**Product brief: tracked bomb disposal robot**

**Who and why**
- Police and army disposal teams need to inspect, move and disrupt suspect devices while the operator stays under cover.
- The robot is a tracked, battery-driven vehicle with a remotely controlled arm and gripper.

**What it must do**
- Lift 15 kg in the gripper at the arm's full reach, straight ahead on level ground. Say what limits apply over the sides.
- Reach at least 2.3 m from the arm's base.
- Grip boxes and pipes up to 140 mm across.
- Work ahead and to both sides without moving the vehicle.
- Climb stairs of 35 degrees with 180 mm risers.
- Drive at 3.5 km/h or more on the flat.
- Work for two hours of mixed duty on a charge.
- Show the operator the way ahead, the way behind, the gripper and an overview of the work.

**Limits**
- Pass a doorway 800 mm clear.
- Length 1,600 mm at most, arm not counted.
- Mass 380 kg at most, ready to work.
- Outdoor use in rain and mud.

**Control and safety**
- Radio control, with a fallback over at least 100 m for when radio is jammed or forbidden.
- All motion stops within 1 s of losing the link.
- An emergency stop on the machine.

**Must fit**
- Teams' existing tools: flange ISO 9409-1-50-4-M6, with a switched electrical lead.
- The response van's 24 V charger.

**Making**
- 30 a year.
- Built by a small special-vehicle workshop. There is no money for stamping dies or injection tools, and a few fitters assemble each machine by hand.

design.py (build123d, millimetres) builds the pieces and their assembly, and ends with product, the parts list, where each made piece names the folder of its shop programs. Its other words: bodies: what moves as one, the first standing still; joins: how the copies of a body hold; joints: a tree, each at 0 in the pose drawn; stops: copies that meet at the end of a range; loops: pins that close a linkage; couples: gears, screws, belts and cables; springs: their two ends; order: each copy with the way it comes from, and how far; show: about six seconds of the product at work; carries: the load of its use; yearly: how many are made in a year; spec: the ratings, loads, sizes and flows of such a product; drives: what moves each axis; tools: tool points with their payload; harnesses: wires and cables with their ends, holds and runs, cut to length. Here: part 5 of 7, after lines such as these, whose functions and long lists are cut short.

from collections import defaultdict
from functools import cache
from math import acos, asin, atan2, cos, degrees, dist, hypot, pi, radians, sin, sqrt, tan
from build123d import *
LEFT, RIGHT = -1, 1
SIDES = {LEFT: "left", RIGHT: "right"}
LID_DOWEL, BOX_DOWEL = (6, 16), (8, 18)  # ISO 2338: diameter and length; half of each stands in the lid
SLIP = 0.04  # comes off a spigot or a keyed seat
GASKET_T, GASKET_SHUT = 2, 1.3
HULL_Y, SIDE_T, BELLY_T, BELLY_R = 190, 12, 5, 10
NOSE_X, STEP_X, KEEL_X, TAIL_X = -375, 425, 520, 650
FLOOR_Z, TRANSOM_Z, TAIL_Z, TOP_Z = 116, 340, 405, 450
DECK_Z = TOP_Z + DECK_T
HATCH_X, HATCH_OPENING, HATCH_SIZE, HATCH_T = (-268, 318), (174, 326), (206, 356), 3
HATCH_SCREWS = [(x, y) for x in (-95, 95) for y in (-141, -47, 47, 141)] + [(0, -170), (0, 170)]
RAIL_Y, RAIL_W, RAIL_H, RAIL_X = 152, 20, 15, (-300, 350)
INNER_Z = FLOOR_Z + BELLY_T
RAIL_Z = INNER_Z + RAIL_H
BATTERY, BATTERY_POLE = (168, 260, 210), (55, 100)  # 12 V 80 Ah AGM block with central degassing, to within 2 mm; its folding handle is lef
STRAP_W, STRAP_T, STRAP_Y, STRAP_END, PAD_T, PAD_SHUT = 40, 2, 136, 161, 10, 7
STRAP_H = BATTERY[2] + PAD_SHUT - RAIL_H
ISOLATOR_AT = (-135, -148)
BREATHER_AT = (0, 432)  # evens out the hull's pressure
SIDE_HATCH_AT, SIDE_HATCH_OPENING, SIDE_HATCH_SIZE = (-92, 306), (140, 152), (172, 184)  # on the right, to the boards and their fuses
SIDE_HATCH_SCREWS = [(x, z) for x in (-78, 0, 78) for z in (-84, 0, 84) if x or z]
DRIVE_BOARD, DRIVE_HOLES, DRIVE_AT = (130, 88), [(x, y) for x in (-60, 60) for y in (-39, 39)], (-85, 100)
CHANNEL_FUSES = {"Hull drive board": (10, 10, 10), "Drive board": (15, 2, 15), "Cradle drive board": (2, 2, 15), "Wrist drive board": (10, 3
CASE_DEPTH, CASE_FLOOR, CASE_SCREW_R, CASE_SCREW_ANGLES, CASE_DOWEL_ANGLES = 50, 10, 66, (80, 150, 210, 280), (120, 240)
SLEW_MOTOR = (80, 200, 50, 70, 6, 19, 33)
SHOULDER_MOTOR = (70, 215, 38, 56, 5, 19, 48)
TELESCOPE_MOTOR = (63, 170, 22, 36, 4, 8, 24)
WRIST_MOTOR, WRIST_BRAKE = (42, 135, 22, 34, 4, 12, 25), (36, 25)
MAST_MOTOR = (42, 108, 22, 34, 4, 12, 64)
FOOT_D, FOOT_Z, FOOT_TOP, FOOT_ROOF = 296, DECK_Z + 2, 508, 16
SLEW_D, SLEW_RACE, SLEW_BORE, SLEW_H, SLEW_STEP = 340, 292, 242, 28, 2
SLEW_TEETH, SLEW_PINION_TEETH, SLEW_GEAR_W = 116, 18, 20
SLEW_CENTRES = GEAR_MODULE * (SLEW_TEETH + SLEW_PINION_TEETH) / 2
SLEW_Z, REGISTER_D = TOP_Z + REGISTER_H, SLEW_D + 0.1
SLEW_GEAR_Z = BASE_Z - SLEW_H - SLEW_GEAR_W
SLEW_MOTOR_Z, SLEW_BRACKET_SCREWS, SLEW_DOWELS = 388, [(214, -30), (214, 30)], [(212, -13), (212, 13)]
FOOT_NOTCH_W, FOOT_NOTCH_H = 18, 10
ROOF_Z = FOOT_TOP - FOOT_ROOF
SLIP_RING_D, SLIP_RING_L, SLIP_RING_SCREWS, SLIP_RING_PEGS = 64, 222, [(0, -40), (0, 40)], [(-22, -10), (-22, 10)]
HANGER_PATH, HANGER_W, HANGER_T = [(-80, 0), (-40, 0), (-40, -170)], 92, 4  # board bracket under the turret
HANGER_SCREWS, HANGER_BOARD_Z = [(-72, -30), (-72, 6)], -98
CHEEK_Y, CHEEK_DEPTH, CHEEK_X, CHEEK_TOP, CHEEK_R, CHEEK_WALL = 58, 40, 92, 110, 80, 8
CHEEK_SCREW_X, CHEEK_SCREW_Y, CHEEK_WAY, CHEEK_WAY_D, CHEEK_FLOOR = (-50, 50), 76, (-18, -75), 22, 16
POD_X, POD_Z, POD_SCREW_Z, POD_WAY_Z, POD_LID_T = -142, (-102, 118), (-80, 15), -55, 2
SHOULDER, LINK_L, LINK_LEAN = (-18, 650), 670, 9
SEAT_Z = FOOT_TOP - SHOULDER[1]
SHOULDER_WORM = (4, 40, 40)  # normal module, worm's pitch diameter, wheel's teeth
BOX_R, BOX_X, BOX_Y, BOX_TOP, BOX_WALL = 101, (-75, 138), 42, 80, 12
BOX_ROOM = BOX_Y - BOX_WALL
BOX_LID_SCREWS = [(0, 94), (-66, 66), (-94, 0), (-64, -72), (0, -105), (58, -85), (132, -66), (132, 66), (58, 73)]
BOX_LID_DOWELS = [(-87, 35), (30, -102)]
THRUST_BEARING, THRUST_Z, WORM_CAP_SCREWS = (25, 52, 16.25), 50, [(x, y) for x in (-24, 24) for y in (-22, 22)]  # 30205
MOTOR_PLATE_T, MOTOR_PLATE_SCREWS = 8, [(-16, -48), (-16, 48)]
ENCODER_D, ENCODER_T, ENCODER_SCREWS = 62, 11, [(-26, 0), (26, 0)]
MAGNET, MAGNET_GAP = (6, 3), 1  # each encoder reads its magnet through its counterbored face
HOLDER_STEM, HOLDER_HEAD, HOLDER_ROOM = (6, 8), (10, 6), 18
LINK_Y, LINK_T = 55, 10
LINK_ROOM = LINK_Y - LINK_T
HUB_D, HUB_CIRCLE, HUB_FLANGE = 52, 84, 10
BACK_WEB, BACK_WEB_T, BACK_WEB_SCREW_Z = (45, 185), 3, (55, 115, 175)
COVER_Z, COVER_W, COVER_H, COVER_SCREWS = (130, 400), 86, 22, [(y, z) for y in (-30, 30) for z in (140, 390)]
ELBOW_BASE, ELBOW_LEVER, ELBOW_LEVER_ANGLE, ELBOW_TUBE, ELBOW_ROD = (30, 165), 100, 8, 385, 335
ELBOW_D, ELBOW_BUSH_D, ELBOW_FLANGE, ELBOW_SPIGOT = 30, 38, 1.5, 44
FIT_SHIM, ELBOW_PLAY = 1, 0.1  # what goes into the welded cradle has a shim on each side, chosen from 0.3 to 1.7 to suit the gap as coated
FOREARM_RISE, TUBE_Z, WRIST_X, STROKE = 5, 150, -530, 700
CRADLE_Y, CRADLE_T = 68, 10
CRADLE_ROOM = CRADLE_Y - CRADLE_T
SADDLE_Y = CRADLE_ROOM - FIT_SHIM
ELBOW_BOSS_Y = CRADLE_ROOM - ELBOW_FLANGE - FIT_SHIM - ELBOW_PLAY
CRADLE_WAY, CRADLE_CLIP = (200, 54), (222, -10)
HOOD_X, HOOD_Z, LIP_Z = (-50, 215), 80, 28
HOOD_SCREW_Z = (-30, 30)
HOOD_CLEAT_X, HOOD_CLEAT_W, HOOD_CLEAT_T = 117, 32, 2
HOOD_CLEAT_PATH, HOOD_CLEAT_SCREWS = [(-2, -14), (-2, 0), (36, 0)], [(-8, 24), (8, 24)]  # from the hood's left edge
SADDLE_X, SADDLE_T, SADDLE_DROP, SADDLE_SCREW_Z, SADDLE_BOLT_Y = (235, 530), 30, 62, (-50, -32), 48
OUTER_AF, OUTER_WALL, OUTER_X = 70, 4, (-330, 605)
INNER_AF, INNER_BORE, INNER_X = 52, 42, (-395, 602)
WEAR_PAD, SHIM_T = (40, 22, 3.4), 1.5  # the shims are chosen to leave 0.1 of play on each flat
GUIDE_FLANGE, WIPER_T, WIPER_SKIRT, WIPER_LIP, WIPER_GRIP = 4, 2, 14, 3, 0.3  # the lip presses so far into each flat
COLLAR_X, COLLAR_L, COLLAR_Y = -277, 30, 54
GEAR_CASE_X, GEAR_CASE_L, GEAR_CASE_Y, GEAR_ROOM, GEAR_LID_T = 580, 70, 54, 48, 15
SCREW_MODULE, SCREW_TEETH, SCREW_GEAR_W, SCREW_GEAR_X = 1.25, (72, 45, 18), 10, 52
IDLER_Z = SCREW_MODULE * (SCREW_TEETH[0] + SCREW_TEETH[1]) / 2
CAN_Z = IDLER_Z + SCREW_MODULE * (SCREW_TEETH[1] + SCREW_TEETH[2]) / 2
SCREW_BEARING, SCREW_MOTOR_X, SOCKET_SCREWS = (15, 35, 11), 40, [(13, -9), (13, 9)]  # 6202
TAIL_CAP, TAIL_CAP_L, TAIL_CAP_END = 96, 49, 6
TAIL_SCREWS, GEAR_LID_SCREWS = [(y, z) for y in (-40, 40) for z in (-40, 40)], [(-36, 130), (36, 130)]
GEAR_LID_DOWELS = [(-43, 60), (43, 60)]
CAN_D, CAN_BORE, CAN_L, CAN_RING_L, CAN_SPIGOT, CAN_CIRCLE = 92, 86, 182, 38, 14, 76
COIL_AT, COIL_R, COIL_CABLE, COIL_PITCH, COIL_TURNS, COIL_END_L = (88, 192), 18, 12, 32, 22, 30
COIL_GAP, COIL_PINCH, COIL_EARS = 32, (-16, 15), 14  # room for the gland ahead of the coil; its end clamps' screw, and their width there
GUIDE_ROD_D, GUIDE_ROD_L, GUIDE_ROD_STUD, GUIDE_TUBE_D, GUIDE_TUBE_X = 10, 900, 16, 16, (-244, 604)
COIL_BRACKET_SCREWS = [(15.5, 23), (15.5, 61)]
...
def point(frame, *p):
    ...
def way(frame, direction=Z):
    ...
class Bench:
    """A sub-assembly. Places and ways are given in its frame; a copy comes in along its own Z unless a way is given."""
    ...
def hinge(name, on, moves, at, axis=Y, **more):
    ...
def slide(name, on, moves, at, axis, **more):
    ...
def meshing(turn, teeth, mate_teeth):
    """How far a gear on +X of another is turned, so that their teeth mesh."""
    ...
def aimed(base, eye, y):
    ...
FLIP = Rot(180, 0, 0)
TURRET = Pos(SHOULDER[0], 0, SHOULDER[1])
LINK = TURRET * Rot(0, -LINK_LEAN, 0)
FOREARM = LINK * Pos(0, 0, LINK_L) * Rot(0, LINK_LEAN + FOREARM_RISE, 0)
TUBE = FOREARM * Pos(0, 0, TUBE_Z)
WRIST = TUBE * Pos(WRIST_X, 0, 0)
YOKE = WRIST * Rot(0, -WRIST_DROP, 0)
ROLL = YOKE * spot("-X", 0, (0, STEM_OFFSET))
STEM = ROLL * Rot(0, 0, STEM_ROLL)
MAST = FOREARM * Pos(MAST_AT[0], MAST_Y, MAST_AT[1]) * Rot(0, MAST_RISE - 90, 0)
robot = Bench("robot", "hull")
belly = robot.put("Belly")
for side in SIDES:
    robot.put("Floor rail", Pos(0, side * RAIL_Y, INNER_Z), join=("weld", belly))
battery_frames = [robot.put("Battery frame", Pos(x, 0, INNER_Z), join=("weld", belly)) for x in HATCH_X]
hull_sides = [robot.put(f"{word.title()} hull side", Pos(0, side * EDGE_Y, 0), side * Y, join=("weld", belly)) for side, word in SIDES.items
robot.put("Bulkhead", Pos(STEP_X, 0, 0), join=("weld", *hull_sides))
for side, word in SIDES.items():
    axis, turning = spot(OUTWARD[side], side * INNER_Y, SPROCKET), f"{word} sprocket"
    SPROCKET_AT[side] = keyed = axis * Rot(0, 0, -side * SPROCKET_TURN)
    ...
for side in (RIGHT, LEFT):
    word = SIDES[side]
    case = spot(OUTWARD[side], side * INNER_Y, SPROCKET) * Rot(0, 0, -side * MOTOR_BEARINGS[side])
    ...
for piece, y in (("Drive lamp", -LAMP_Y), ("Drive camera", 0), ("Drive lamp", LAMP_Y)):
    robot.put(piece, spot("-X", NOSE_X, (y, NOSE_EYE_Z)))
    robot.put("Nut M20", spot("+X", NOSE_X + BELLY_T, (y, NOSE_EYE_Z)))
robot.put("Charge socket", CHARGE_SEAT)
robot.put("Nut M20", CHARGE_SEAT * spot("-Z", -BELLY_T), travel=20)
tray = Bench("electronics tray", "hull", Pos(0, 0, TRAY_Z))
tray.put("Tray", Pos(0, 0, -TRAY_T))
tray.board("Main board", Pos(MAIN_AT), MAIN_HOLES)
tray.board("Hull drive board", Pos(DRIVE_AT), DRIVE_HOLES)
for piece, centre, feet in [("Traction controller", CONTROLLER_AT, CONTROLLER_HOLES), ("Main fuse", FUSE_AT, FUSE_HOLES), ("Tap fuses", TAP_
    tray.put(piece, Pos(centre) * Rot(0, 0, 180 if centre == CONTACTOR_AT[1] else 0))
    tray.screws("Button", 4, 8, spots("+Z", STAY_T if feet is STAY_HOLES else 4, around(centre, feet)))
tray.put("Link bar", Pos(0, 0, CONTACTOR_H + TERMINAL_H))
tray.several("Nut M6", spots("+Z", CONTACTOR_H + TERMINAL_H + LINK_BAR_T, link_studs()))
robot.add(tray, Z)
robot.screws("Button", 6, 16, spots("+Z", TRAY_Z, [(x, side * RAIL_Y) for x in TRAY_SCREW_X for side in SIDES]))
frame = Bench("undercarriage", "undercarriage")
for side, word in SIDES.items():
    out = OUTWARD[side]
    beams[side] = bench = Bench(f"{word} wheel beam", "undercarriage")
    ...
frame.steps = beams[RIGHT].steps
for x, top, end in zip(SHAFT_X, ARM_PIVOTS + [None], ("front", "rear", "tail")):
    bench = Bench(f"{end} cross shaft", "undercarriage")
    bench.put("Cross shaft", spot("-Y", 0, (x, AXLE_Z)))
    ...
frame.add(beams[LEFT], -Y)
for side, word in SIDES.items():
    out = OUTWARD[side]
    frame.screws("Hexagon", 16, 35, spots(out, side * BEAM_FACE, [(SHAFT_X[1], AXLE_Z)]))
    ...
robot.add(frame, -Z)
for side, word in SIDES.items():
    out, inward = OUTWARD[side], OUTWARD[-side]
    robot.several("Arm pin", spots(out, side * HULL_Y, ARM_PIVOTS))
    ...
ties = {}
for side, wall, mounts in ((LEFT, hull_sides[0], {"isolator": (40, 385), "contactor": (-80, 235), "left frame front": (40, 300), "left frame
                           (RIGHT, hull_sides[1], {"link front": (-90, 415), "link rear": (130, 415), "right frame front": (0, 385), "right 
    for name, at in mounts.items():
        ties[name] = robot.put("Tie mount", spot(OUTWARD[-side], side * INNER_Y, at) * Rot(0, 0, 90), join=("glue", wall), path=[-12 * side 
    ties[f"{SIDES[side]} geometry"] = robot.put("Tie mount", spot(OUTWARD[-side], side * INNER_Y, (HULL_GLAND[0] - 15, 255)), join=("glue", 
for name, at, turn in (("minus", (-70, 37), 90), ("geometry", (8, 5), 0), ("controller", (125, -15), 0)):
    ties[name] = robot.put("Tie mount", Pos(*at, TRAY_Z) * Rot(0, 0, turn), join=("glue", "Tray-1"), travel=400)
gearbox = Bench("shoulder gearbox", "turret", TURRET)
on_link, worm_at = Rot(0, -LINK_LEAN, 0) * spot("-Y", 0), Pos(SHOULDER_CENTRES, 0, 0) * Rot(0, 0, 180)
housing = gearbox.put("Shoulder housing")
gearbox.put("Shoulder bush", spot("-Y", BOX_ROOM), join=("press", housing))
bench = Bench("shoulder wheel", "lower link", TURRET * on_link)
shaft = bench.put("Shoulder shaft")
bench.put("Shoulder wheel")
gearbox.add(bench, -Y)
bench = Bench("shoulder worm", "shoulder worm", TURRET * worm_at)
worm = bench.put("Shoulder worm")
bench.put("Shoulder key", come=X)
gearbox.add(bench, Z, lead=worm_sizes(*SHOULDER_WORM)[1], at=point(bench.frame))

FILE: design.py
for at in (worm_at * Pos(0, 0, THRUST_Z), worm_at * FLIP * Pos(0, 0, THRUST_Z)):
    JOINS.append([gearbox.bearing("Thrust bearing", at, "shoulder worm", "turret", housing), worm, "press"])
gearbox.put("Thrust sleeve", worm_at * Pos(0, 0, SEAT_Z), -Z)
gearbox.put("Thrust cap", Pos(SHOULDER_CENTRES, 0, BOX_TOP))
gearbox.screws("Cap", 6, 25, spots("+Z", BOX_TOP + CASE_FLOOR, around((SHOULDER_CENTRES, 0), WORM_CAP_SCREWS)))
gearbox.dowels(spots("-Y", -BOX_ROOM, BOX_LID_DOWELS), housing, BOX_DOWEL)
bench = Bench("shoulder lid", "turret", TURRET)
lid = bench.put("Shoulder lid")
bench.put("Shoulder bush", spot("+Y", -BOX_ROOM), join=("press", lid))
gearbox.add(bench, -Y)
gearbox.screws("Countersunk", 5, 25, spots("-Y", -BOX_Y, BOX_LID_SCREWS))

# Lower link: TIG welded, then fitted out
link = Bench("lower link", "lower link", LINK)
plates = [link.put("Link side", Pos(0, LINK_Y - LINK_T / 2, 0))]
between = [link.put(piece, at, -Y, join=("weld", plates[0])) for piece, at in (("Elbow boss", spot("-Y", 0, (0, LINK_L)) * Rot(0, 0, 90)), ("Front web", FRONT_WEB_AT))]
link.put("Link side", Pos(0, LINK_T / 2 - LINK_Y, 0), -Y, join=("weld", *between))
link_clips = [link.put(f"Cable clip {bore}", at * Rot(0, 0, turn)) for at, bore, turn in zip(spots("-Y", -LINK_Y, LINK_CLIPS), (8, 8, 7), (0, 0, 0))]
link.screws("Button", 5, 10, spots("-Y", -LINK_Y - 2, LINK_CLIPS))
lever_eye = tuple((LINK.inverse() * FOREARM * Pos(ELBOW_EYE[0], 0, ELBOW_EYE[1])).position)[::2]
ELBOW_ACTUATOR, eye = aimed(ELBOW_BASE, lever_eye, 0), Pos(0, 0, dist(ELBOW_BASE, lever_eye))
elbow_drive = link.unit([("Elbow actuator", "elbow actuator"), ("Elbow actuator rod", "elbow rod", eye)], ELBOW_ACTUATOR, X)
for side in SIDES:
    link.put("Eye spacer", spot(OUTWARD[-side], side * LINK_ROOM, ELBOW_BASE), X)
link.put("Base pin", spot("-Y", -LINK_Y, ELBOW_BASE))
link.cap("Hub cap", spot("+Y", LINK_Y, ELBOW_BASE))
link.put("Back web", BACK_WEB_AT, X)
link.screws("Button", 5, 16, [BACK_WEB_AT * at for at in spots("+X", BACK_WEB_T, BACK_WEB_SCREWS)])
link.put("Link cover", FRONT_WEB_AT, -X)
link.screws("Cap", 5, 20, [FRONT_WEB_AT * at for at in spots("-X", 8 - COVER_H, COVER_SCREWS)])
hinge("elbow actuator", "lower link", "elbow actuator", LINK * ELBOW_ACTUATOR)
slide("elbow rod", "elbow actuator", "elbow rod", LINK * ELBOW_ACTUATOR * Pos(0, 0, ELBOW_TUBE - 60), way(LINK * ELBOW_ACTUATOR))
LOOPS.append({"between": ["elbow rod", "forearm"], "at": point(LINK * ELBOW_ACTUATOR * eye), "axis": list(Y)})

# Turret, built onto the deck
deck = Bench("deck", "hull")
plate = deck.put("Deck", Pos(0, 0, TOP_Z))
deck.put("Turret seal", Pos(0, 0, SLEW_Z), -Z, join=("press", plate))
deck.unit([("Slewing ring outer", "hull"), ("Slewing ring inner", "turret")], Pos(0, 0, SLEW_Z), -Z)
deck.screws("Countersunk", 8, 30, spots("+Z", DECK_Z, SLEW_OUTER_BOLTS))
deck.put("Slew gear", Pos(0, 0, SLEW_GEAR_Z), -Z, "turret")
deck.screws("Countersunk", 8, 35, spots("-Z", SLEW_GEAR_Z, SLEW_GEAR_BOLTS), "turret")
bench, SLEW_AT, turn = Bench("slew drive", "hull"), Pos(SLEW_CENTRES, 0, SLEW_MOTOR_Z), meshing(0, SLEW_TEETH, SLEW_PINION_TEETH)
bracket = bench.put("Slew bracket")
for at in spots("+Z", TOP_Z - 10, SLEW_DOWELS):
    bench.put("Dowel 6x20", at, join=("press", bracket))
slew_drive = bench.motor("Slew", SLEW_AT, "slew pinion", turn, SLEW_MOTOR, 20, CASE_FLOOR)
bench.put("Slew pinion", Pos(SLEW_CENTRES, 0, SLEW_GEAR_Z) * Rot(0, 0, turn), body="slew pinion", join=("press", slew_drive[1]))
deck.add(bench, -Z)
deck.screws("Countersunk", 8, 30, spots("+Z", DECK_Z, SLEW_BRACKET_SCREWS))
deck.put("Isolator", Pos(*ISOLATOR_AT, TOP_Z), -Z)
deck.put("Nut M20", Pos(*ISOLATOR_AT, DECK_Z))
turret = Bench("turret", "turret")
turret.put("Turret base")
SHOULDER_DRIVE_AT, HANGER_AT = Pos(*SHOULDER_MOTOR_AT, ROOF_Z - MOTOR_PLATE_T), Pos(0, 0, ROOF_Z - HANGER_T)
turret.add(gearbox, Z)
turret.screws("Countersunk", 10, 35, spots("-Z", ROOF_Z, BOX_BOLTS))
bench = Bench("shoulder drive", "turret")
bench.put("Motor plate", SHOULDER_DRIVE_AT)
shoulder_drive = bench.motor("Shoulder", SHOULDER_DRIVE_AT, "shoulder worm", 180, SHOULDER_MOTOR, 16, MOTOR_PLATE_T)
coupling = TURRET * worm_at * Pos(0, 0, COUPLING_Z[0])
bench.put("Worm coupling", coupling, Z, "shoulder worm")
bench.screws("Set", 6, 6, [coupling * spot("-X", (SLIP - SHOULDER_MOTOR[5]) / 2 - 6, (0, COUPLING_SET_Z))], "shoulder worm")
turret.add(bench, -Z, travel=160)

turret.screws("Cap", 8, 20, [SHOULDER_DRIVE_AT * at for at in spots("-Z", 0, MOTOR_PLATE_SCREWS)])
turret.unit([("Slip ring rotor", "turret"), ("Slip ring stator", "hull")], Pos(0, 0, ROOF_Z), -Z)
turret.screws("Cap", 5, 16, spots("-Z", ROOF_Z - 5, SLIP_RING_SCREWS))
bench = Bench("turret board", "turret", HANGER_AT)
bench.put("Board hanger")
bench.board("Drive board", HANGER_SEAT, DRIVE_HOLES)
turret.add(bench, -Z)
turret.screws("Cap", 5, 16, spots("-Z", ROOF_Z - HANGER_T, HANGER_SCREWS))
deck.add(turret, Z)
deck.screws("Cap", 10, 70, spots("+Z", FOOT_TOP - FOOT_NOTCH_H, SLEW_INNER_BOLTS), "turret")
deck.add(link, Vector(way(LINK)), travel=200)
for side in SIDES:
    hub = LINK * Rot(0, 0, 90 + 90 * side) * spot("-Y", -LINK_ROOM)
    deck.put("Link hub", hub, body="lower link")
    deck.screws("Countersunk", 8, 20, [hub * Pos(*p, LINK_T + HUB_FLANGE) for p in HUB_SCREWS], "lower link")
deck.magnet(LINK * spot("-Y", -SHOULDER_HOLDER), "lower link", shaft)
bench, SHOULDER_ENCODER = Bench("left cheek", "turret", TURRET), spot("+Y", CHEEK_WALL - CHEEK_Y - CHEEK_DEPTH)
cheek = bench.put("Left cheek")
bench.put("Pivot encoder", SHOULDER_ENCODER)
bench.screws("Cap", 4, 12, [SHOULDER_ENCODER * Pos(*p, ENCODER_T - 5) for p in ENCODER_SCREWS])
bench.put("Cable pod", come=-X)
bench.screws("Button", 5, 16, spots("+X", CHEEK_WALL - CHEEK_X, POD_SCREWS))
bench.put("Pod bush", spot("+X", -CHEEK_X - CHEEK_WALL - 1, (CHEEK_WAY[1], POD_WAY_Z)), join=("press", cheek), path=[30 * X, 60 * Y])
grommet = bench.put("Turret grommet", Pos(CHEEK_WAY[0] - SHOULDER[0], CHEEK_WAY[1], SEAT_Z + CHEEK_FLOOR), join=("press", cheek), path=[20 * Z, 60 * Y])
pod_glands = bench.glands(spots("+Z", POD_Z[1], POD_GLANDS), 8, 7)
deck.add(bench, -Y)
deck.put("Right cheek", TURRET * Rot(0, 0, 180), Y, "turret")
deck.screws("Cap", 8, 30, spots("-Z", ROOF_Z, CHEEK_BOLTS), "turret")
for at, wall in zip(spots("+Z", TOP_Z - 10, DECK_DOWELS), hull_sides):
    robot.put("Dowel 6x20", at, join=("press", wall))
robot.add(deck, Z)
robot.screws("Button", 6, 25, spots("+Z", DECK_Z, DECK_SCREWS))
hinge("turret", "hull", "turret", Pos(0, 0, SLEW_Z - SLEW_H / 2), Z, range=[-185, 185])
hinge("slew pinion", "hull", "slew pinion", SLEW_AT, Z)
hinge("shoulder", "turret", "lower link", TURRET, -Y, range=[-30, 80])
hinge("shoulder worm", "turret", "shoulder worm", TURRET * worm_at, Z)
COUPLES += [{"follows": "slew pinion", "drive": "turret", "ratio": -SLEW_TEETH / SLEW_PINION_TEETH, "between": ["Slew pinion-1", "Slew gear-1"]},
            {"follows": "shoulder worm", "drive": "shoulder", "ratio": -SHOULDER_WORM[2], "between": ["Shoulder worm-1", "Shoulder wheel-1"]}]

# Cradle: TIG welded, then fitted out
cradle = Bench("cradle", "forearm", FOREARM)
hood = cradle.put("Hood")
for side in SIDES:
    cradle.put("Lever lug", Pos(0, side * (LUG_Y - CRADLE_T / 2), 0), -Z, join=("weld", hood))
lip = cradle.put("Hood lip", come=-Z, join=("weld", hood))
plates = [cradle.put(f"{word.title()} cradle side", Pos(0, side * (CRADLE_Y - CRADLE_T / 2), 0), side * Y, join=("weld", hood, lip)) for side, word in SIDES.items()]
for side, plate in zip(SIDES, plates):
    cradle.put("Elbow bush", spot(OUTWARD[-side], side * CRADLE_ROOM), join=("press", plate), path=[-20 * side * Y, -100 * Z])
for x in SADDLE_X:
    cradle.put("Saddle", Pos(x, 0, TUBE_Z))
MAST_DRIVE_AT, CRADLE_BOX = spot("-Y", -CRADLE_ROOM, MAST_AT), spot("-Z", CRADLE_BOX_AT[1], (CRADLE_BOX_AT[0], 0))
cradle.put("Mast stub", MAST_DRIVE_AT * Pos(0, 0, CRADLE_T))
mast_drive = cradle.motor("Mast", MAST_DRIVE_AT, "mast", 180 - MAST_RISE, MAST_MOTOR, 25, CRADLE_T + STUB_FLANGE[1])
cradle.put("Cradle box", CRADLE_BOX)
for side in SIDES:
    gap = Pos(0, side * (SADDLE_Y + FIT_SHIM / 2), 0)
    cradle.put("Box shim", gap * CRADLE_BOX)
    cradle.several("Saddle shim", [gap * Pos(x, 0, TUBE_Z) for x in SADDLE_X], travel=80)
    cradle.screws("Button", 8, 25, spots(OUTWARD[side], side * CRADLE_Y, SADDLE_SCREWS))
    cradle.screws("Button", 5, 20, spots(OUTWARD[side], side * CRADLE_Y, BOX_SIDE_SCREWS))
cradle.board("Cradle drive board", CRADLE_BOX * Pos(0, 0, DRIVE_BOX_FLOOR) * Rot(0, 0, 180), DRIVE_HOLES)
cradle_glands = cradle.glands([CRADLE_BOX * at for at in box_glands(*CRADLE_GLANDS)], 3, 7, 8, 6, 3, 7)
cradle.put("Hood cleat", Pos(HOOD_CLEAT_X, -CRADLE_Y, HOOD_Z))
cradle.screws("Button", 4, 10, spots("+Z", HOOD_Z + HOOD_CLEAT_T, around((HOOD_CLEAT_X, -CRADLE_Y), HOOD_CLEAT_SCREWS)))
cradle.screws("Cap", 6, 12, spots("-X", HOOD_X[0], [(side * (CRADLE_Y - CRADLE_T / 2), z) for side in SIDES for z in HOOD_SCREW_Z]))  # mounting points for accessories
cradle_clip = cradle.put("Cable clip 9", spot("+Y", CRADLE_Y, CRADLE_CLIP) * Rot(0, 0, 5))
cradle.screws("Button", 5, 10, spots("+Y", CRADLE_Y + 2, [CRADLE_CLIP]))
robot.add(cradle, Vector(way(FOREARM)))
arm = Bench("arm", "forearm", FOREARM)
arm.steps = robot.steps
for side in SIDES:
    arm.put("Elbow shim", spot(OUTWARD[side], side * ELBOW_BOSS_Y), -X, "lower link")
pin_at = LINK * spot("-Y", 0, (0, LINK_L)) * Rot(0, 0, 90)
pin = robot.put("Elbow pin", pin_at, body="lower link")
robot.screws("Set", 8, 12, [pin_at * spot("+Y", ELBOW_D / 2 + 10)], "lower link", 60)
robot.magnet(pin_at * spot("-Z", MAGNET_GAP + HOLDER_HEAD[1] - CRADLE_Y), "lower link", pin)
arm.put("Lever pin", spot("-Y", -LUG_Y, ELBOW_EYE))
arm.cap("Hub cap", spot("+Y", LUG_Y, ELBOW_EYE))
arm.put("Pivot encoder", spot("-Y", CRADLE_Y + ENCODER_T), Y)
arm.screws("Cap", 4, 20, spots("+Y", CRADLE_Y + ENCODER_T, ENCODER_SCREWS))
hinge("elbow", "lower link", "forearm", FOREARM, range=[-65, 55])

# Telescope
inner = Bench("inner tube", "inner tube", TUBE)
inner.unit([("Lead screw", "lead screw"), ("Lead nut", None)], spot("+X", 0))
inner.put("Screw steady", spot("-X", STEADY_X), body="lead screw", join=("press", "Lead screw-1"))
inner.cap("Hub cap", spot("-X", STEADY_X - STEADY_L), "lead screw")
inner.put("Inner tube", come=-X)
inner.put("Rear guide", come=X, travel=200)
inner.screws("Button", 6, 14, LEAD_NUT_SCREWS)
inner.several("Pad shim", on_flats(REAR_PAD_X, INNER_AF))
inner.several("Wear pad", on_flats(REAR_PAD_X, INNER_AF + 2 * SHIM_T))
GEAR_CASE = TUBE * Pos(GEAR_CASE_X, 0, 0)
telescope, back = Bench("telescope", "forearm", GEAR_CASE), Pos(-GEAR_CASE_X, 0, 0)
case = telescope.put("Gear case")
rings = [telescope.bearing("Screw bearing", spot("+X", GEAR_ROOM - SCREW_BEARING[2]), "lead screw", "forearm", case)]
telescope.put("Screw seal", back * spot("+X", OUTER_X[1]), -X, join=("press", case))
telescope.add(inner, -X)
idler_turn = meshing(180, *SCREW_TEETH[:2])
pinion_turn, upward = meshing(idler_turn, *SCREW_TEETH[1:]), Rot(0, 0, 180)
SCREW_DRIVE_AT = spot("+X", SCREW_MOTOR_X, (0, CAN_Z)) * upward
telescope_drive = telescope.motor("Telescope", SCREW_DRIVE_AT, "screw pinion", pinion_turn, TELESCOPE_MOTOR, 16, GEAR_ROOM - SCREW_MOTOR_X)
telescope.put("Screw pinion", spot("+X", SCREW_GEAR_X - 1, (0, CAN_Z)) * Rot(0, 0, 180 + pinion_turn), body="screw pinion", join=("glue", telescope_drive[1]))
telescope.put("Screw key", back * spot("+X", 0), body="lead screw", path=[-6 * Z, 100 * X])
telescope.put("Screw gear", spot("+X", SCREW_GEAR_X), body="lead screw", join=("press", "Lead screw-1"))
pin = telescope.put("Dowel 8x32", spot("+X", GEAR_ROOM - 15, (0, IDLER_Z)), join=("press", case))
telescope.put("Idler shim", spot("+X", GEAR_ROOM, (0, IDLER_Z)))
bench = Bench("screw idler", "screw idler", GEAR_CASE * spot("+X", SCREW_GEAR_X, (0, IDLER_Z)) * Rot(0, 0, 180 + idler_turn))
JOINS.append([bench.bearing("Idler bearing", Pos(0, 0, 1.5), "forearm", "screw idler", bench.put("Screw idler")), pin, "press"])
telescope.add(bench, X)
telescope.dowels(spots("+X", GEAR_CASE_L, GEAR_LID_DOWELS), case)
bench = Bench("gear lid", "forearm", GEAR_CASE * Pos(GEAR_CASE_L, 0, 0))
rings.append(bench.bearing("Screw bearing", spot("+X", 0), "lead screw", "forearm", bench.put("Gear lid"), -X))
JOINS += [[ring, "Lead screw-1", "press"] for ring in rings]
telescope.add(bench, X)
telescope.screws("Cap", 5, 20, spots("+X", GEAR_CASE_L + GEAR_LID_T - 6, GEAR_LID_SCREWS))
telescope.put("Nut M12", back * spot("+X", SCREW_NUT_X), body="lead screw")
telescope.magnet(back * spot("+X", SCREW_END), "lead screw", "Lead screw-1")
TAIL = GEAR_CASE * Pos(GEAR_CASE_L + GEAR_LID_T, 0, 0)
bench, SCREW_ENCODER = Bench("tail cap", "forearm", TAIL), spot("-X", TAIL_CAP_L - TAIL_CAP_END) * Rot(0, 0, 90)
bench.put("Tail cap")
bench.put("Pivot encoder", SCREW_ENCODER)
bench.screws("Cap", 4, 12, [SCREW_ENCODER * Pos(*p, ENCODER_T - 5) for p in ENCODER_SCREWS])
tail_gland = bench.put("Gland 3", TAIL_GLAND)
telescope.add(bench, X)
telescope.screws("Cap", 5, 60, spots("+X", GEAR_CASE_L + GEAR_LID_T + TAIL_CAP_L - 14, TAIL_SCREWS))
outer = telescope.put("Outer tube", back, -X, join=("glue", case))
telescope.screws("Button", 6, 22, spots("-Z", -GEAR_CASE_Y, SOCKET_SCREWS))
telescope.put("Mouth collar", back * Pos(COLLAR_X, 0, 0), -X, join=("glue", outer))
bench, shimmed = Bench("front guide", "forearm", TUBE), OUTER_AF - 2 * (OUTER_WALL + SHIM_T)
bench.put("Front guide")
bench.several("Wear pad", on_flats(FRONT_PAD_X, shimmed - 2 * WEAR_PAD[2]))
bench.several("Pad shim", on_flats(FRONT_PAD_X, shimmed))
telescope.add(bench, -X, travel=160)
telescope.put("Tube wiper", back * spot("-X", OUTER_X[0] - GUIDE_FLANGE) * Rot(0, 0, 90), join=("glue", outer))
telescope.put("Guide knob", back * spot("-Y", -COLLAR_Y, (COLLAR_X, 0)))
bracket = telescope.put("Coil bracket", come=Y)
telescope.screws("Cap", 4, 20, spots("+Y", GEAR_CASE_Y + 10, COIL_BRACKET_SCREWS))
arm.add(telescope, Z)
for k, x in enumerate(SADDLE_X):
    arm.put("Saddle cap", Pos(x, 0, TUBE_Z), join=("clamp", outer), path=[20 * Z, -150 * X, 100 * Z])
    arm.screws("Cap", 8, 30, spots("+Z", TUBE_Z + CAP_EAR, around((x, 0), SADDLE_BOLTS)))
telescope.steps = robot.steps
CAN = spot("-X", 0, (0, CAN_Z))
telescope.put("Can ring", CAN)
telescope.screws("Cap", 4, 60, [CAN * Pos(*p, CAN_RING_L + CAN_SPIGOT) for p in CAN_SCREWS])
can = telescope.put("Motor can", CAN * Pos(0, 0, CAN_RING_L))
telescope.screws("Button", 4, 12, [spot(OUTWARD[side], side * CAN_D / 2, (-CAN_RING_L - CAN_SPIGOT / 2, CAN_Z)) for side in SIDES], clear=120)
telescope.put("Can end", CAN * Pos(0, 0, CAN_RING_L + CAN_L), join=("glue", can))
can_gland = telescope.put("Gland 7", CAN * Pos(0, 0, CAN_RING_L + CAN_L + 6))
guide_tube = arm.put("Guide tube", spot("+X", GUIDE_TUBE_X[0], COIL_AT), join=("glue", bracket))
arm.put("Tube plug", spot("+X", GUIDE_TUBE_X[1], COIL_AT), join=("press", guide_tube), travel=20)
COIL_X = WRIST_X + WRIST_BOX_AT[0] + DRIVE_BOX[0] / 2 + COIL_GAP
COIL, COIL_L = spot("+X", COIL_X, COIL_AT), COIL_TURNS * COIL_PITCH
coil_start = COIL_END_L + COIL_CABLE / 2
coil = arm.unit([("Front coil end", "inner tube"), ("Coiled cable", None, Pos(0, 0, coil_start)), ("Rear coil end", None, Pos(0, 0, COIL_END_L + COIL_L + COIL_CABLE))], COIL, -X)
JOINS += [[coil[2], guide_tube, "clamp"], [coil[0], "Guide rod-1", "clamp"]]
SPRINGS.append({"copy": coil[1], "from": ["forearm", point(FOREARM * COIL, 0, 0, coil_start + COIL_L)], "to": ["inner tube", point(FOREARM * COIL, 0, 0, coil_start)]})
slide("telescope", "forearm", "inner tube", TUBE * Pos(COLLAR_X, 0, 0), way(TUBE, -X), range=[0, STROKE])
for body, z in (("lead screw", 0), ("screw idler", IDLER_Z), ("screw pinion", CAN_Z)):
    hinge(body, "forearm", body, GEAR_CASE * Pos(SCREW_GEAR_X + SCREW_GEAR_W / 2, 0, z), way(TUBE, X))
COUPLES += [{"follows": "lead screw", "drive": "telescope", "ratio": 360 / 4, "between": ["Lead screw-1", "Lead nut-1"], "unit": True},
            {"follows": "screw idler", "drive": "lead screw", "ratio": -SCREW_TEETH[0] / SCREW_TEETH[1], "between": ["Screw idler-1", "Screw gear-1"]},
            {"follows": "screw pinion", "drive": "screw idler", "ratio": -SCREW_TEETH[1] / SCREW_TEETH[2], "between": ["Screw pinion-1", "Screw idler-1"]}]

# Wrist
wrist = Bench("wrist", "inner tube", WRIST)
on_yoke, worm_turn = Rot(0, -WRIST_DROP, 0) * spot("-Y", 0), WRIST_DROP * WRIST_WORM[2]
worm_at = spot("+X", 0, (0, WRIST_CENTRES)) * Rot(0, 0, worm_turn)
housing = wrist.put("Wrist housing")
worm_rings = [wrist.bearing("Worm bearing", worm_at * Pos(0, 0, WORM_BEARING_X), "wrist worm", None, housing, -X)]
rings = [wrist.bearing("Wrist bearing", spot("+Y", WRIST_ROOM), "wrist yoke", None, housing, -Y)]
wrist.unit([("Ring encoder stator", None), ("Ring encoder rotor", "wrist yoke", Rot(0, 0, WRIST_DROP))], spot("-Y", WRIST_ROOM))
wrist.screws("Cap", 3, 12, spots("-Y", WRIST_ROOM - 6, RING_ENCODER_SCREWS))
shaft = wrist.put("Wrist shaft", on_yoke, body="wrist yoke")
wrist.put("Wrist wheel", on_yoke, body="wrist yoke", join=("glue", shaft))
bench = Bench("wrist worm", "wrist worm", WRIST * worm_at)
worm = bench.put("Wrist worm")
wrist.add(bench, -X, lead=worm_sizes(*WRIST_WORM)[1], at=point(bench.frame))
wrist.put("Wrist key", worm_at, body="wrist worm", path=[way(worm_at, 4 * X), 60 * X])
worm_rings.append(wrist.bearing("Worm bearing", worm_at * FLIP * Pos(0, 0, WORM_BEARING_X), "wrist worm", None, housing))
wrist.put("Wrist cap", spot("-X", WRIST_FRONT, (0, WRIST_CENTRES)))
wrist.screws("Button", 4, 12, spots("-X", WRIST_FRONT - 4, around((0, WRIST_CENTRES), WRIST_CAP_SCREWS)))
wrist.dowels(spots("-Y", -WRIST_ROOM, WRIST_LID_DOWELS), housing)
bench = Bench("wrist lid", "inner tube", WRIST)
lid = bench.put("Wrist lid")
rings.append(bench.bearing("Wrist bearing", spot("-Y", -WRIST_ROOM), "wrist yoke", None, lid, Y))
wrist.add(bench, -Y)
wrist.screws("Cap", 5, 20, spots("-Y", 7 - WRIST_Y, WRIST_LID_SCREWS))
wrist.screws("Button", 4, 8, spots("-Y", LID_RECESS_H - WRIST_Y, RECESS_SCREWS))  # they close the grease holes
JOINS += [[ring, shaft, "press"] for ring in rings] + [[ring, worm, "press"] for ring in worm_rings] + [["Ring encoder rotor-1", shaft, "glue"]]
for side, wall in zip(SIDES, (lid, housing)):
    wrist.put("Wrist seal", spot(OUTWARD[side], side * (WRIST_Y - WRIST_SEAL[2])), join=("press", wall))
bench, WRIST_DRIVE_AT = Bench("wrist neck", "inner tube", WRIST), spot("-X", NECK_X[0] + NECK_FLOOR, (0, WRIST_CENTRES))
bench.put("Wrist neck")
wrist_drive = bench.motor("Wrist", WRIST_DRIVE_AT, "wrist worm", 180 - worm_turn, WRIST_MOTOR, 16, NECK_FLOOR)
bench.put("Torque limiter", worm_at, -X, "wrist worm", join=("clamp", wrist_drive[1]))
wrist.add(bench, X)
wrist.screws("Cap", 6, 80, spots("+X", NECK_X[1] - 30, NECK_SCREWS))
wrist.put("Wrist top plate", Pos(0, 0, WRIST_TOP))
wrist.screws("Button", 4, 10, spots("+Z", WRIST_TOP + TOP_PLATE_T, TOP_PLATE_SCREWS))
WRIST_BOX = spot("+Y", WRIST_Y, WRIST_BOX_AT)
wrist.put("Wrist box", WRIST_BOX)
wrist.screws("Countersunk", 5, 14, [WRIST_BOX * Pos(*p, DRIVE_BOX_FLOOR) for p in WRIST_BOX_SCREWS])
wrist.board("Wrist drive board", WRIST_BOX * Pos(0, 0, DRIVE_BOX_FLOOR) * Rot(0, 0, 180), DRIVE_HOLES)
entries = [WRIST_BOX * at for at in box_glands(*WRIST_GLANDS) + [TOOL_GLAND, FEED_GLAND]]
roll_socket = wrist.put("Roll socket", entries.pop(1), travel=40)
wrist_glands = wrist.glands(entries, 3, 7, 4, 8)
encoder_gland = wrist.put("Encoder gland", spot("+Y", WRIST_Y, RING_ENCODER_WAY), travel=40)
tool_ties = [wrist.put("Tie mount", spot("-Z", -WRIST_R - 1, at) * Rot(0, 0, 90), join=("glue", wall)) for at, wall in ((HANK_AT, housing), ((TOOL_TIE_X, TOOL_PLUG_AT[1]), "Wrist neck-1"))]
wrist.put("Guide rod", WRIST_BOX * spot("+X", DRIVE_BOX[0] / 2, ROD_SEAT))
wrist.put("Nut M10", WRIST_BOX * spot("-X", DRIVE_BOX_ROOM[0] / 2, ROD_SEAT), path=[-15 * X, 60 * Y])
tool_plug = wrist.put("Tool plug", spot("-Z", TOOL_PLUG_AT[2], TOOL_PLUG_AT[:2]))
arm.add(wrist, -X)
robot.screws("Cap", 8, 80, [WRIST * spot("-Y", 7 - WRIST_Y, (NECK_BOLT_X, 0))], "inner tube")
for end, body in (("Front coil end", "inner tube"), ("Rear coil end", "forearm")):
    robot.screws("Cap", 4, 20, [PLACES[end][0] * spot("+Y", COIL_EARS / 2, COIL_PINCH)], body)
    robot.put("Nut M4", PLACES[end][0] * spot("-Y", -COIL_EARS / 2, COIL_PINCH), body=body, path=[-12 * Y, 80 * Z])
hinge("wrist", "inner tube", "wrist yoke", WRIST, range=[WRIST_DROP - 90, WRIST_DROP + 90])
hinge("wrist worm", "inner tube", "wrist worm", WRIST * worm_at, way(WRIST, X))
COUPLES.append({"follows": "wrist worm", "drive": "wrist", "ratio": -WRIST_WORM[2], "between": ["Wrist worm-1", "Wrist wheel-1"]})

# Gripper
stems = Bench("stems", "gripper", STEM)

HANDS = {RIGHT: HOME, LEFT: Rot(0, 0, 180)}
stems.put("Crosshead", Pos(0, 0, CROSS_Z), body="crosshead")
for side, hand in HANDS.items():
    stems.put("Stem tube", hand * Pos(0, STEM_Y, 0), side * Y)
for at in (Pos(0, 0, CROSS_Z), Pos(0, 0, CROSS_Z) * FLIP):
    stems.put("Stem yoke", at)
for at in (Pos(0, 0, CROSS_Z), Pos(0, 0, CROSS_Z) * FLIP):
    stems.screws("Cap", 6, 30, [at * spot("+Z", STEM_YOKE[2] - 8, STEM_YOKE_BOLTS[0])])
    stems.screws("Set", 6, 10, [at * spot("-X", -STEM_D / 2 - 10, (STEM_Y, STEM_YOKE[2] / 2))])
for side, hand in HANDS.items():
    body = f"{SIDES[side]} finger"
    tip, pivot = Bench(f"{body} tip", "gripper", STEM * hand), Pos(0, *FINGER_AT) * Rot(-FINGER_LEAN, 0, 0)
    fork = tip.put("Finger fork", Pos(0, STEM_Y, 0))
    bench = Bench(f"{body} rod", "crosshead", STEM * hand * Pos(0, PUSH_Y, 0))
    bench.put("Dowel 5x14", spot("+X", -7, (0, FINGER_AT[1])), join=("press", bench.put("Push rod")))
    tip.add(bench, Z)
    bench, jaw = Bench(body, body, tip.frame * pivot), f"{SIDES[side]} jaw"
    bench.put("Finger")
    pad = Bench(jaw, jaw, tip.frame * Pos(0, *FINGER_TIP))
    holder = pad.put("Finger pad")
    pad.put("Pad facing", spot("-Y", PAD_Y, (0, sum(PAD_Z) / 2)), join=("glue", holder))
    bench.add(pad, Z)
    bench.put("Dowel 6x32", spot("+X", -PAD_W / 2, (0, FINGER_L)), body=jaw, join=("press", holder))
    tip.add(bench, -Y)
    tip.put("Dowel 6x32", spot("+X", -PAD_W / 2, FINGER_AT), join=("press", fork))
    hinge(body, "gripper", body, bench.frame, way(tip.frame, X))
    hinge(jaw, body, jaw, pad.frame, way(tip.frame, X))
    for face, up, level in (("+X", 1, "upper"), ("-X", -1, "lower")):
        link, eyes = f"{body} {level} link", around((FINGER_LINK_Y, 0), [FINGER_AT, FINGER_TIP])
        at = Pos(up * (PAD_W + LINK_SHOULDER) / 2, *eyes[0]) * Rot(-FINGER_LEAN, 0, 0)
        tip.put("Finger link", at, up * X, link)
        for eye, carrier in zip(spots(face, up * PAD_W / 2, eyes), ("gripper", jaw)):
            tip.put("Shoulder screw", eye, body=carrier)
        hinge(link, "gripper", link, tip.frame * at, way(tip.frame, X))
        LOOPS.append({"between": [link, jaw], "at": point(tip.frame * at, 0, 0, FINGER_L), "axis": way(tip.frame, X)})
    stems.add(tip, Z)
    stems.screws("Button", 8, 12, [hand * spot("-Y", STEM_Y - STEM_D / 2, (0, STEM_Z[1] - FORK_SPIGOT / 2))])
    stems.screws("Cap", 6, 25, [hand * spot("-Z", CROSS_Z - CROSS_T / 2, (0, PUSH_Y))], "crosshead")
    LOOPS.append({"between": [body, "crosshead"], "type": "slot", "at": point(tip.frame, 0, PUSH_Y, FINGER_AT[1]), "axis": way(tip.frame, X), "along": way(tip.frame, Y)})
gripper = Bench("gripper", "gripper", ROLL)
gripper.put("Roll plate", Pos(0, 0, YOKE_L), body="wrist yoke")
roll_drive = gripper.unit([("Roll actuator", "wrist yoke"), ("Roll flange", None, Rot(0, 0, STEM_ROLL))], HOME)
gripper.screws("Countersunk", 6, 20, spots("-Z", YOKE_L - ROLL_PLATE_T, ROLL_SCREWS), "wrist yoke")
gripper.frame = STEM
gripper.put("Dowel 6x12", spot("+Z", FLANGE_Z - 6, FLANGE_DOWEL), join=("press", roll_drive[1]))
gripper.put("Stem block")
gripper.screws("Cap", 6, 25, spots("+Z", BLOCK_Z[1] - 26, FLANGE_SCREWS))
jaw_drive = gripper.unit([("Jaw actuator", None), ("Jaw actuator rod", "crosshead")], HOME)
gripper.screws("Cap", 5, 16, spots("+Z", BLOCK_Z[1] + 6, JAW_SCREWS))
gripper.add(stems, Z)
gripper.screws("Button", 6, 70, spots("+X", BLOCK_H / 2, [(y, BLOCK_PIN_Z) for _, y in STEMS]))
gripper.screws("Countersunk", 6, 25, spots("+Z", CROSS_Z + CROSS_T / 2), "crosshead")


def camera_head(name, body, frame, lens):
    head = Bench(f"{name.lower()} camera", body, frame)
    head.put(f"{name} camera housing")
    head.put(f"{name} camera", Pos(*lens, CAMERA_BACK))
    head.screws("Countersunk", 3, 10, spots("-Z", 0, around(lens, CAMERA_SCREWS)))
    return head


def close_head(head, name, size, lens):
    head.put(f"{name} gasket", Pos(0, 0, size[2]))
    front = Bench(f"{name.lower()} bezel", head.body, head.frame * Pos(0, 0, size[2] + GASKET_SHUT))
    front.put("Camera window", Pos(lens), -Z, join=("glue", front.put(f"{name} bezel")))
    head.add(front, Z)
    head.screws("Button", 4, 10, spots("+Z", size[2] + GASKET_SHUT + LID_T, bezel_screws(size)))


WRIST_HEAD = STEM * Pos(WRIST_CAMERA_AT[0], 0, WRIST_CAMERA_AT[1])
bench = camera_head("Wrist", "gripper", WRIST_HEAD, WRIST_LENS)
camera_socket = bench.put("Camera socket", spot("-Z", 0, WRIST_CAMERA_SOCKET))
close_head(bench, "Wrist", WRIST_CAMERA, WRIST_LENS)
bench.put("Thumb screw", CAMERA_KNOB)
bench.frame = STEM
bench.put("Camera perch", come=-X)
bench.screws("Button", 5, 12, spots("-X", PERCH_PATH[-1][1], PERCH_SEAT))
gripper.add(bench, X)
gripper.screws("Button", 5, 12, spots("+X", BLOCK_H / 2 + PERCH_T, PERCH_FOOT))
yoke = Bench("yoke", "wrist yoke", YOKE)
yoke.steps = robot.steps
for side in SIDES:
    yoke.put("Yoke arm", Pos(0, side * (YOKE_Y + YOKE_T / 2), 0), path=[15 * side * Y, -120 * X])
    yoke.cap("Hub cap", spot(OUTWARD[side], side * (YOKE_Y + YOKE_T)))
yoke.add(gripper, -X)
for side in SIDES:
    yoke.screws("Countersunk", 6, 20, spots(OUTWARD[side], side * (YOKE_Y + YOKE_T), YOKE_BOLTS))
hinge("gripper roll", "wrist yoke", "gripper", STEM * Pos(0, 0, FLANGE_Z - 20), way(STEM))
slide("jaws", "gripper", "crosshead", STEM * Pos(0, 0, CROSS_Z), way(STEM), range=[-JAW_STROKE, JAW_STROKE])

# Camera mast
mast, knuckle_at = Bench("mast", "mast", MAST), spot("-Y", 0) * Rot(0, 0, 90)
mast.put("Mast knuckle", knuckle_at)
tube = mast.put("Mast tube", Pos(0, 0, MAST_Z[0]))
mast.put("Mast grommet", Pos(0, 0, MAST_WAY_Z), X, join=("press", tube), travel=40)
mast.screws("Button", 6, 50, [knuckle_at * spot("+Y", KNUCKLE / 2, (MAST_PIN_Z, 0))])
pan_drive = mast.unit([("Pan actuator", None), ("Pan flange", "camera head")], HOME)
mast.screws("Button", 4, 10, [at for side in SIDES for at in spots(OUTWARD[side], side * MAST_D / 2, PAN_SCREWS)])
MAST_HEAD = MAST * spot("-X", MAST_CAMERA[2] / 2, (0, MAST_Z[1] + PAN_L + MAST_CAMERA[0] / 2))
bench = camera_head("Mast", "camera head", MAST_HEAD, MAST_LENS)
bench.put("Visor", Rot(0, 180, 0))
bench.screws("Button", 4, 8, [Rot(0, 180, 0) * Pos(*p, VISOR_T) for p in VISOR_SCREWS])
mast.add(bench, Z)
mast.screws("Cap", 4, 16, spots("-Z", MAST_Z[1] + PAN_L - 7.8, [(0, -PAN_EAR), (0, PAN_EAR)]), "camera head")
bench.steps = mast.steps
close_head(bench, "Mast", MAST_CAMERA, MAST_LENS)
robot.add(mast, -Y)
robot.screws("Set", 6, 20, [MAST * knuckle_at * spot("-X", -KNUCKLE / 2, (0, KNUCKLE_SET_Z))], "mast")
hinge("mast", "forearm", "mast", FOREARM * MAST_DRIVE_AT, range=[0, 100])
hinge("camera pan", "mast", "camera head", MAST * Pos(0, 0, MAST_Z[1] + PAN_L - 20), way(MAST), range=[-170, 170], after={"mast": 90 - MAST_RISE})

# Rear frame: TIG welded, then fitted out
rear = Bench("rear frame", "hull")
plate = rear.put("Tail plate", Pos(0, 0, TAIL_Z))
UPRIGHT_AT = {side: Pos(UPRIGHT_X, side * UPRIGHT_Y, FRAME_Z) for side in SIDES}
uprights = [rear.put(f"{word.title()} upright", UPRIGHT_AT[side], join=("weld", plate)) for side, word in SIDES.items()]
plate = rear.put("Frame top", Pos(0, 0, RADIO_Z[0]), join=("weld", *uprights))
rear.put("Frame rib", Pos(FRAME_RIB_X, 0, RADIO_Z[0] - FRAME_T), X, join=("weld", plate, *uprights))
rear.put("Radio housing")
rear.screws("Cap", 8, 18, spots("-Z", RADIO_Z[0] - FRAME_T, RADIO_SCREWS))
bench = Bench("fairlead", "hull", Pos(0, 0, FRAME_Z))
plate = bench.put("Fairlead arm")
pole = bench.put("Guide pole", Pos(*POLE_AT, FRAME_T), join=("weld", plate))
for piece, z in (("Pole eye", POLE_EYE_Z), ("Pole collar", POLE_EYE_Z + FRAME_T)):
    bench.put(piece, Pos(*POLE_AT, FRAME_T) * Rot(0, POLE_LEAN, 0) * Pos(0, 0, z), join=("weld", pole), travel=160)
bench.put("Fairlead", Pos(FAIRLEAD_AT), -Z)
bench.screws("Button", 5, 20, spots("+Z", FRAME_T, around(FAIRLEAD_AT, EYE_SCREWS)))
rear.add(bench, X)
rear.screws("Button", 8, 16, spots("+Z", FRAME_Z + FRAME_T, FAIRLEAD_SCREWS))
reel = rear.unit([("Reel spindle", None), ("Reel drum", "reel")], spot("+Y", 0, REEL_AT), X)
rear.screws("Button", 8, 20, [spot(OUTWARD[side], side * (REEL_Y + UPRIGHT_WALL), REEL_AT) for side in SIDES], clear=35)
for side, tube in zip(SIDES, uprights):
    rear.put("Blanking plug", spot(OUTWARD[side], side * (REEL_Y + UPRIGHT[1]), REEL_AT), join=("press", tube), travel=20)
STOP_AT = UPRIGHT_AT[RIGHT] * STOP_SEAT
rear.put("Stop button", STOP_AT)
rear.screws("Cap", 4, 16, [STOP_AT * Pos(*p, 11) for p in STOP_SCREWS])
for piece, at in zip(("Left antenna", "Right antenna", "Beacon"), spots("+Z", RADIO_Z[1], ROOF_FITTINGS)):
    rear.put(piece, at)
rear.put("Radio panel", RADIO_PANEL_SEAT)
rear.screws("Button", 4, 8, [RADIO_PANEL_SEAT * Pos(*p, RADIO_PANEL[2]) for p in RADIO_PANEL_SCREWS])
rear.put("Drive camera", spot("+X", RADIO_X[1], (0, RADIO_MIDDLE)))
rear.put("Nut M20", spot("-X", RADIO_BACK, (0, RADIO_MIDDLE)))
for piece, at, turn in zip(("Command radio", "Video radio"), RADIO_SEATS, (180, 0)):
    rear.put(piece, at * Rot(0, 0, turn))
    rear.screws("Button", 4, 8, [at * Pos(*p, 3) for p in RADIO_UNIT_SCREWS])
robot.add(rear, Z)
robot.screws("Button", 6, 20, spots("+Z", FRAME_Z, TAIL_PLATE_SCREWS))
robot.put("Breather", spot("+X", STEP_X, BREATHER_AT), travel=40)
vents = robot.several("Battery vent", VENT_SEATS)
hinge("reel", "hull", "reel", spot("+Y", 0, REEL_AT), holds_by=reel)

# Batteries; until they go in, the hull is wired through its three hatches
BATTERY_AT = [Pos(x, 0, INNER_Z) * Rot(0, 0, turn) for x, turn in zip(HATCH_X, (0, 180))]
for x, at, end, seat in zip(HATCH_X, BATTERY_AT, ("front", "rear"), battery_frames):
    robot.put("Battery liner", at, join=("glue", seat), travel=400)
    robot.put("Battery", at, travel=400)
    bench = Bench(f"{end} battery strap", "hull")
    strap = bench.put("Battery strap", Pos(x, 0, RAIL_Z))
    bench.put("Battery pad", Pos(x, 0, INNER_Z + BATTERY[2]), -Z, join=("glue", strap))
    robot.add(bench, Z, travel=400)
    robot.screws("Button", 6, 16, spots("+Z", RAIL_Z + STRAP_T, [(x, -RAIL_Y), (x, RAIL_Y)]))
ties["nose"] = robot.put("Tie mount", Pos(HATCH_X[0], 0, RAIL_Z + STRAP_H + STRAP_T) * Rot(0, 0, 90), join=("glue", "Battery strap-1"), travel=200)

# Lids, once the harnesses are in
robot.put("Pod lid", TURRET, -Y, "turret")
robot.screws("Button", 3, 8, [TURRET * at for at in spots("-Y", POD_FACE - POD_LID_T, POD_LID_SCREWS)], "turret")
robot.put("Radio gasket", spot("-X", RADIO_X[0], (0, RADIO_MIDDLE)))
robot.put("Radio lid", Pos(-GASKET_SHUT, 0, 0), -X)
robot.screws("Button", 4, 10, spots("-X", RADIO_X[0] - GASKET_SHUT - LID_T, RADIO_LID_SCREWS))
LID_Z = DRIVE_BOX[2] + GASKET_SHUT
for piece, box, body in (("Cradle box lid", FOREARM * CRADLE_BOX, "forearm"), ("Wrist box lid", WRIST * WRIST_BOX, "inner tube")):
    robot.put("Box gasket", box * Pos(0, 0, DRIVE_BOX[2]), body=body)
    bench = Bench(piece.lower(), body, box * Pos(0, 0, LID_Z))
    bench.put(piece)
    if body == "forearm":
        lid_socket = bench.put("Arm socket", Pos(*LID_SOCKET, LID_T + 1))
    robot.add(bench, Vector(way(box)))
    robot.screws("Button", 4, 12, [box * Pos(*p, LID_Z + LID_T + 1) for p in DRIVE_LID_SCREWS], body, 90)
for x in HATCH_X:
    robot.put("Hatch gasket", Pos(x, 0, DECK_Z))
    robot.put("Hatch", Pos(x, 0, DECK_Z + GASKET_SHUT))
    robot.screws("Button", 6, 16, spots("+Z", DECK_Z + GASKET_SHUT + HATCH_T, around((x, 0), HATCH_SCREWS)))
SIDE_HATCH = spot("+Y", HULL_Y, SIDE_HATCH_AT)
for piece, z in (("Side hatch gasket", 0), ("Side hatch", GASKET_SHUT)):
    robot.put(piece, SIDE_HATCH * Pos(0, 0, z), path=[25 * Y, 300 * Z])
robot.screws("Button", 6, 16, [SIDE_HATCH * Pos(*p, GASKET_SHUT + HATCH_T) for p in SIDE_HATCH_SCREWS])


# ---- Wiring
#
# Rails
#   BAT    two 12 V 80 Ah batteries in series, 80 A fuse, isolator; the charge socket joins ahead of these through 20 A
#   VM     BAT behind two contactors in series: the traction controller, and through 30 A and then 20 A each the hull's and the arm's bus
#          the controllers slow the axes to keep to 70 A from the batteries and 15 A on a bus, and allow twice that for seconds
#          a bridge draws its motor's current only for its duty: stairs, or a turn on the spot, take 60 A a motor, and at 0.3 m/s 55 A from the batteries
#   +24V   BAT behind 5 A and 3 A: logic, cameras, lamps, and through the stop button the contactor coils and the precharge
#   +12V   2 A converter on the main board: radios, reel, beacon
#   +5V    0.5 A converter on each board: controller and encoders
# Drivers, by channel, fused as in CHANNEL_FUSES; a motor's harness also carries its brake and its encoder
#   Traction controller   left and right traction motor, 69 A each, 100 A peak
#   Hull drive board   right geometry actuator, slew motor, left geometry actuator; the slip ring's encoder is on the CAN bus
#   Drive board, turret   shoulder motor, spare, elbow actuator; shoulder encoder
#   Cradle drive board   mast motor, pan actuator, telescope motor; elbow and screw encoders, mast camera
#   Wrist drive board   wrist motor, roll actuator, jaw actuator; wrist encoder, wrist camera, tool lead
#   Main board   contactors and their mirror contacts, stop button, lamps, drive cameras, radios, reel, beacon; the tilt sensor is on the board itself
# Mast, pan and roll have absolute encoders, with clock and data on their channel's two encoder lines.
# The video runs on a screened pair of its own to a difference amplifier, which feeds the video radio and the reel.
# The stop button drops both contactors: VM and the tool lead go dead, the traction controller shorts its motors, and the spring brakes close.

HARNESSES = []
HEAVY, CONDUIT = "16 mm2 silicone", "conduit 5"
HULL_OPEN, BATTERIES_IN = ties["controller"], "@rear battery strap"
IN_GLAND = GLAND_THREAD + GLAND_L - GLAND_SEAL / 2
SIGNAL_D = {2: 2.5, 3: 2.7, 4: 2.9, 5: 3.1, 6: 3.3}  # thin-walled cable to MIL-DTL-27500, by its cores
AREA = {"AWG16": 1.3, "AWG18": 0.82, "AWG20": 0.5, "AWG22": 0.34, "AWG26": 0.14}  # mm2
CORE_COLOURS = ("white", "brown", "green", "yellow", "grey", "pink")  # DIN 47100
BUS_PINS = (6, 12, 1, 7, 2, 3, 9, 4, 10)  # at a board; the screens go to pins 5 and 11

def place_of(copy):
    piece, _, number = copy.rpartition("-")
    return PLACES[piece][int(number) - 1]


def plug(board, ref):
    """The bus has 12-way plugs and the motors 10-way ones; plugs of one size on a drive board share their pinout."""
    return {"board": ["Main board", *CHANNEL_FUSES][board] + "-1", "ref": ref, "keyed": "number of ways, then marker sleeve and length"}


def threaded(board, ref):
    """A plug whose crimped contacts go into their housing once the wires are through the glands."""
    return {**plug(board, ref), "fitted_in_place": True}


def lead(copy, at, out, by="lead", **more):
    """An end on a bought unit, in that unit's own coordinates."""
    return {"on": copy, "by": by, "at": point(place_of(copy), *at), "out": way(place_of(copy), out.normalized()), **({"pitch": 1.2} if by == "lead" else {}), **more}


def socket(copy, mouth, kind, **more):
    at = place_of(copy) * mouth
    return {"on": copy, "by": kind, "at": point(at), "out": way(at), "row": way(at, X), "keyed": "marker sleeve and length", **more}


def ring_lug(copy, stud, z, out, size=6, stacked=0):
    up = 1 if z > 0 else -1
    return lead(copy, (*stud, z + up * (TERMINAL_H + stacked)), out, f"ring M{size}", row=way(place_of(copy), up * Z))


def hold(copy, bore=0, lift=4.5):
    """A gland, a clip, a tie mount, or one bore of the grommet."""
    at = place_of(copy)
    if "grommet" in copy:
        return {"by": copy, "at": point(at, *GROMMET_WAYS[bore][0], -3), "along": way(at)}
    if copy.startswith("Tie"):
        return {"tie": copy, "at": point(at, 0, 0, TIE_H + lift), "along": way(at, Y)}
    if "clip" in copy:
        return {"by": copy, "at": point(at, *CLIP_AT), "along": way(at, Y)}
    return {"by": copy, "at": point(at, 0, 0, (GLAND_L if copy.startswith("Gland") else SMALL_GLAND_L) - GLAND_SEAL / 2), "along": way(at)}


def outside(copy):
    """Just outside a gland, where a conduit or a sleeve begins: the gland seals on the bare jacket."""
    return breakout(place_of(copy), (0, 0, GLAND_L + 10), Z)


def strip(copy):
    """Where a cable's jacket ends, at the inner mouth of its gland."""
    body = next(name for name, members in BODIES.items() if copy in members)
    return {"by": "strip", "body": body, **breakout(place_of(copy), (0, 0, -GLAND_THREAD), Z)}


def breakout(frame, at, along):
    return {"at": point(frame, *at), "along": way(frame, along.normalized())}


def run(frame, *via, **how):
    return {"via": [point(frame, *v) if isinstance(v, tuple) else v for v in via], **how}


def sleeved(frame, *via):
    return run(frame, *via, cover="sleeve")


def cores(a, b, rows, first=1):
    """Single wires; rows of (net, pin at a, wire, amps). The pins at b count up."""
    return [[net, f"{a}.{pin}", f"{b}.{k}", wire, amps] for k, (net, pin, wire, amps) in enumerate(rows, first)]


def signals(a, b, nets, pins=range(1, 7), first=1, amps=0.3, far_pins=None):
    """One thin screened cable."""
    rows = [[net, str(p), str(q), colour, amps] for net, p, q, colour in zip(nets.split(), pins, far_pins or range(first, first + 6), CORE_COLOURS)]
    return [{"kind": f"{len(rows)}x0.14 screened robot cable", "d": SIGNAL_D[len(rows)], "from": a, "to": b, "cores": rows}]


def bus(a, b, rail="VM"):
    """An end whose name begins with j is a board's plug; on any other the pins count up."""
    near, far = (BUS_PINS if end[0] == "j" else range(1, 10) for end in (a, b))
    power = [[net, f"{a}.{p}", f"{b}.{q}", f"AWG16 PTFE {colour}", 7.5] for (net, colour), p, q in zip([(rail, "red")] * 2 + [("GND", "black")] * 2, near, far)]
    return power + signals(a, b, "+24V CANH CANL", near[4:], amps=0.8, far_pins=far[4:]) + signals(a, b, "VIDEO VIDEO_RET", near[7:], far_pins=far[7:])
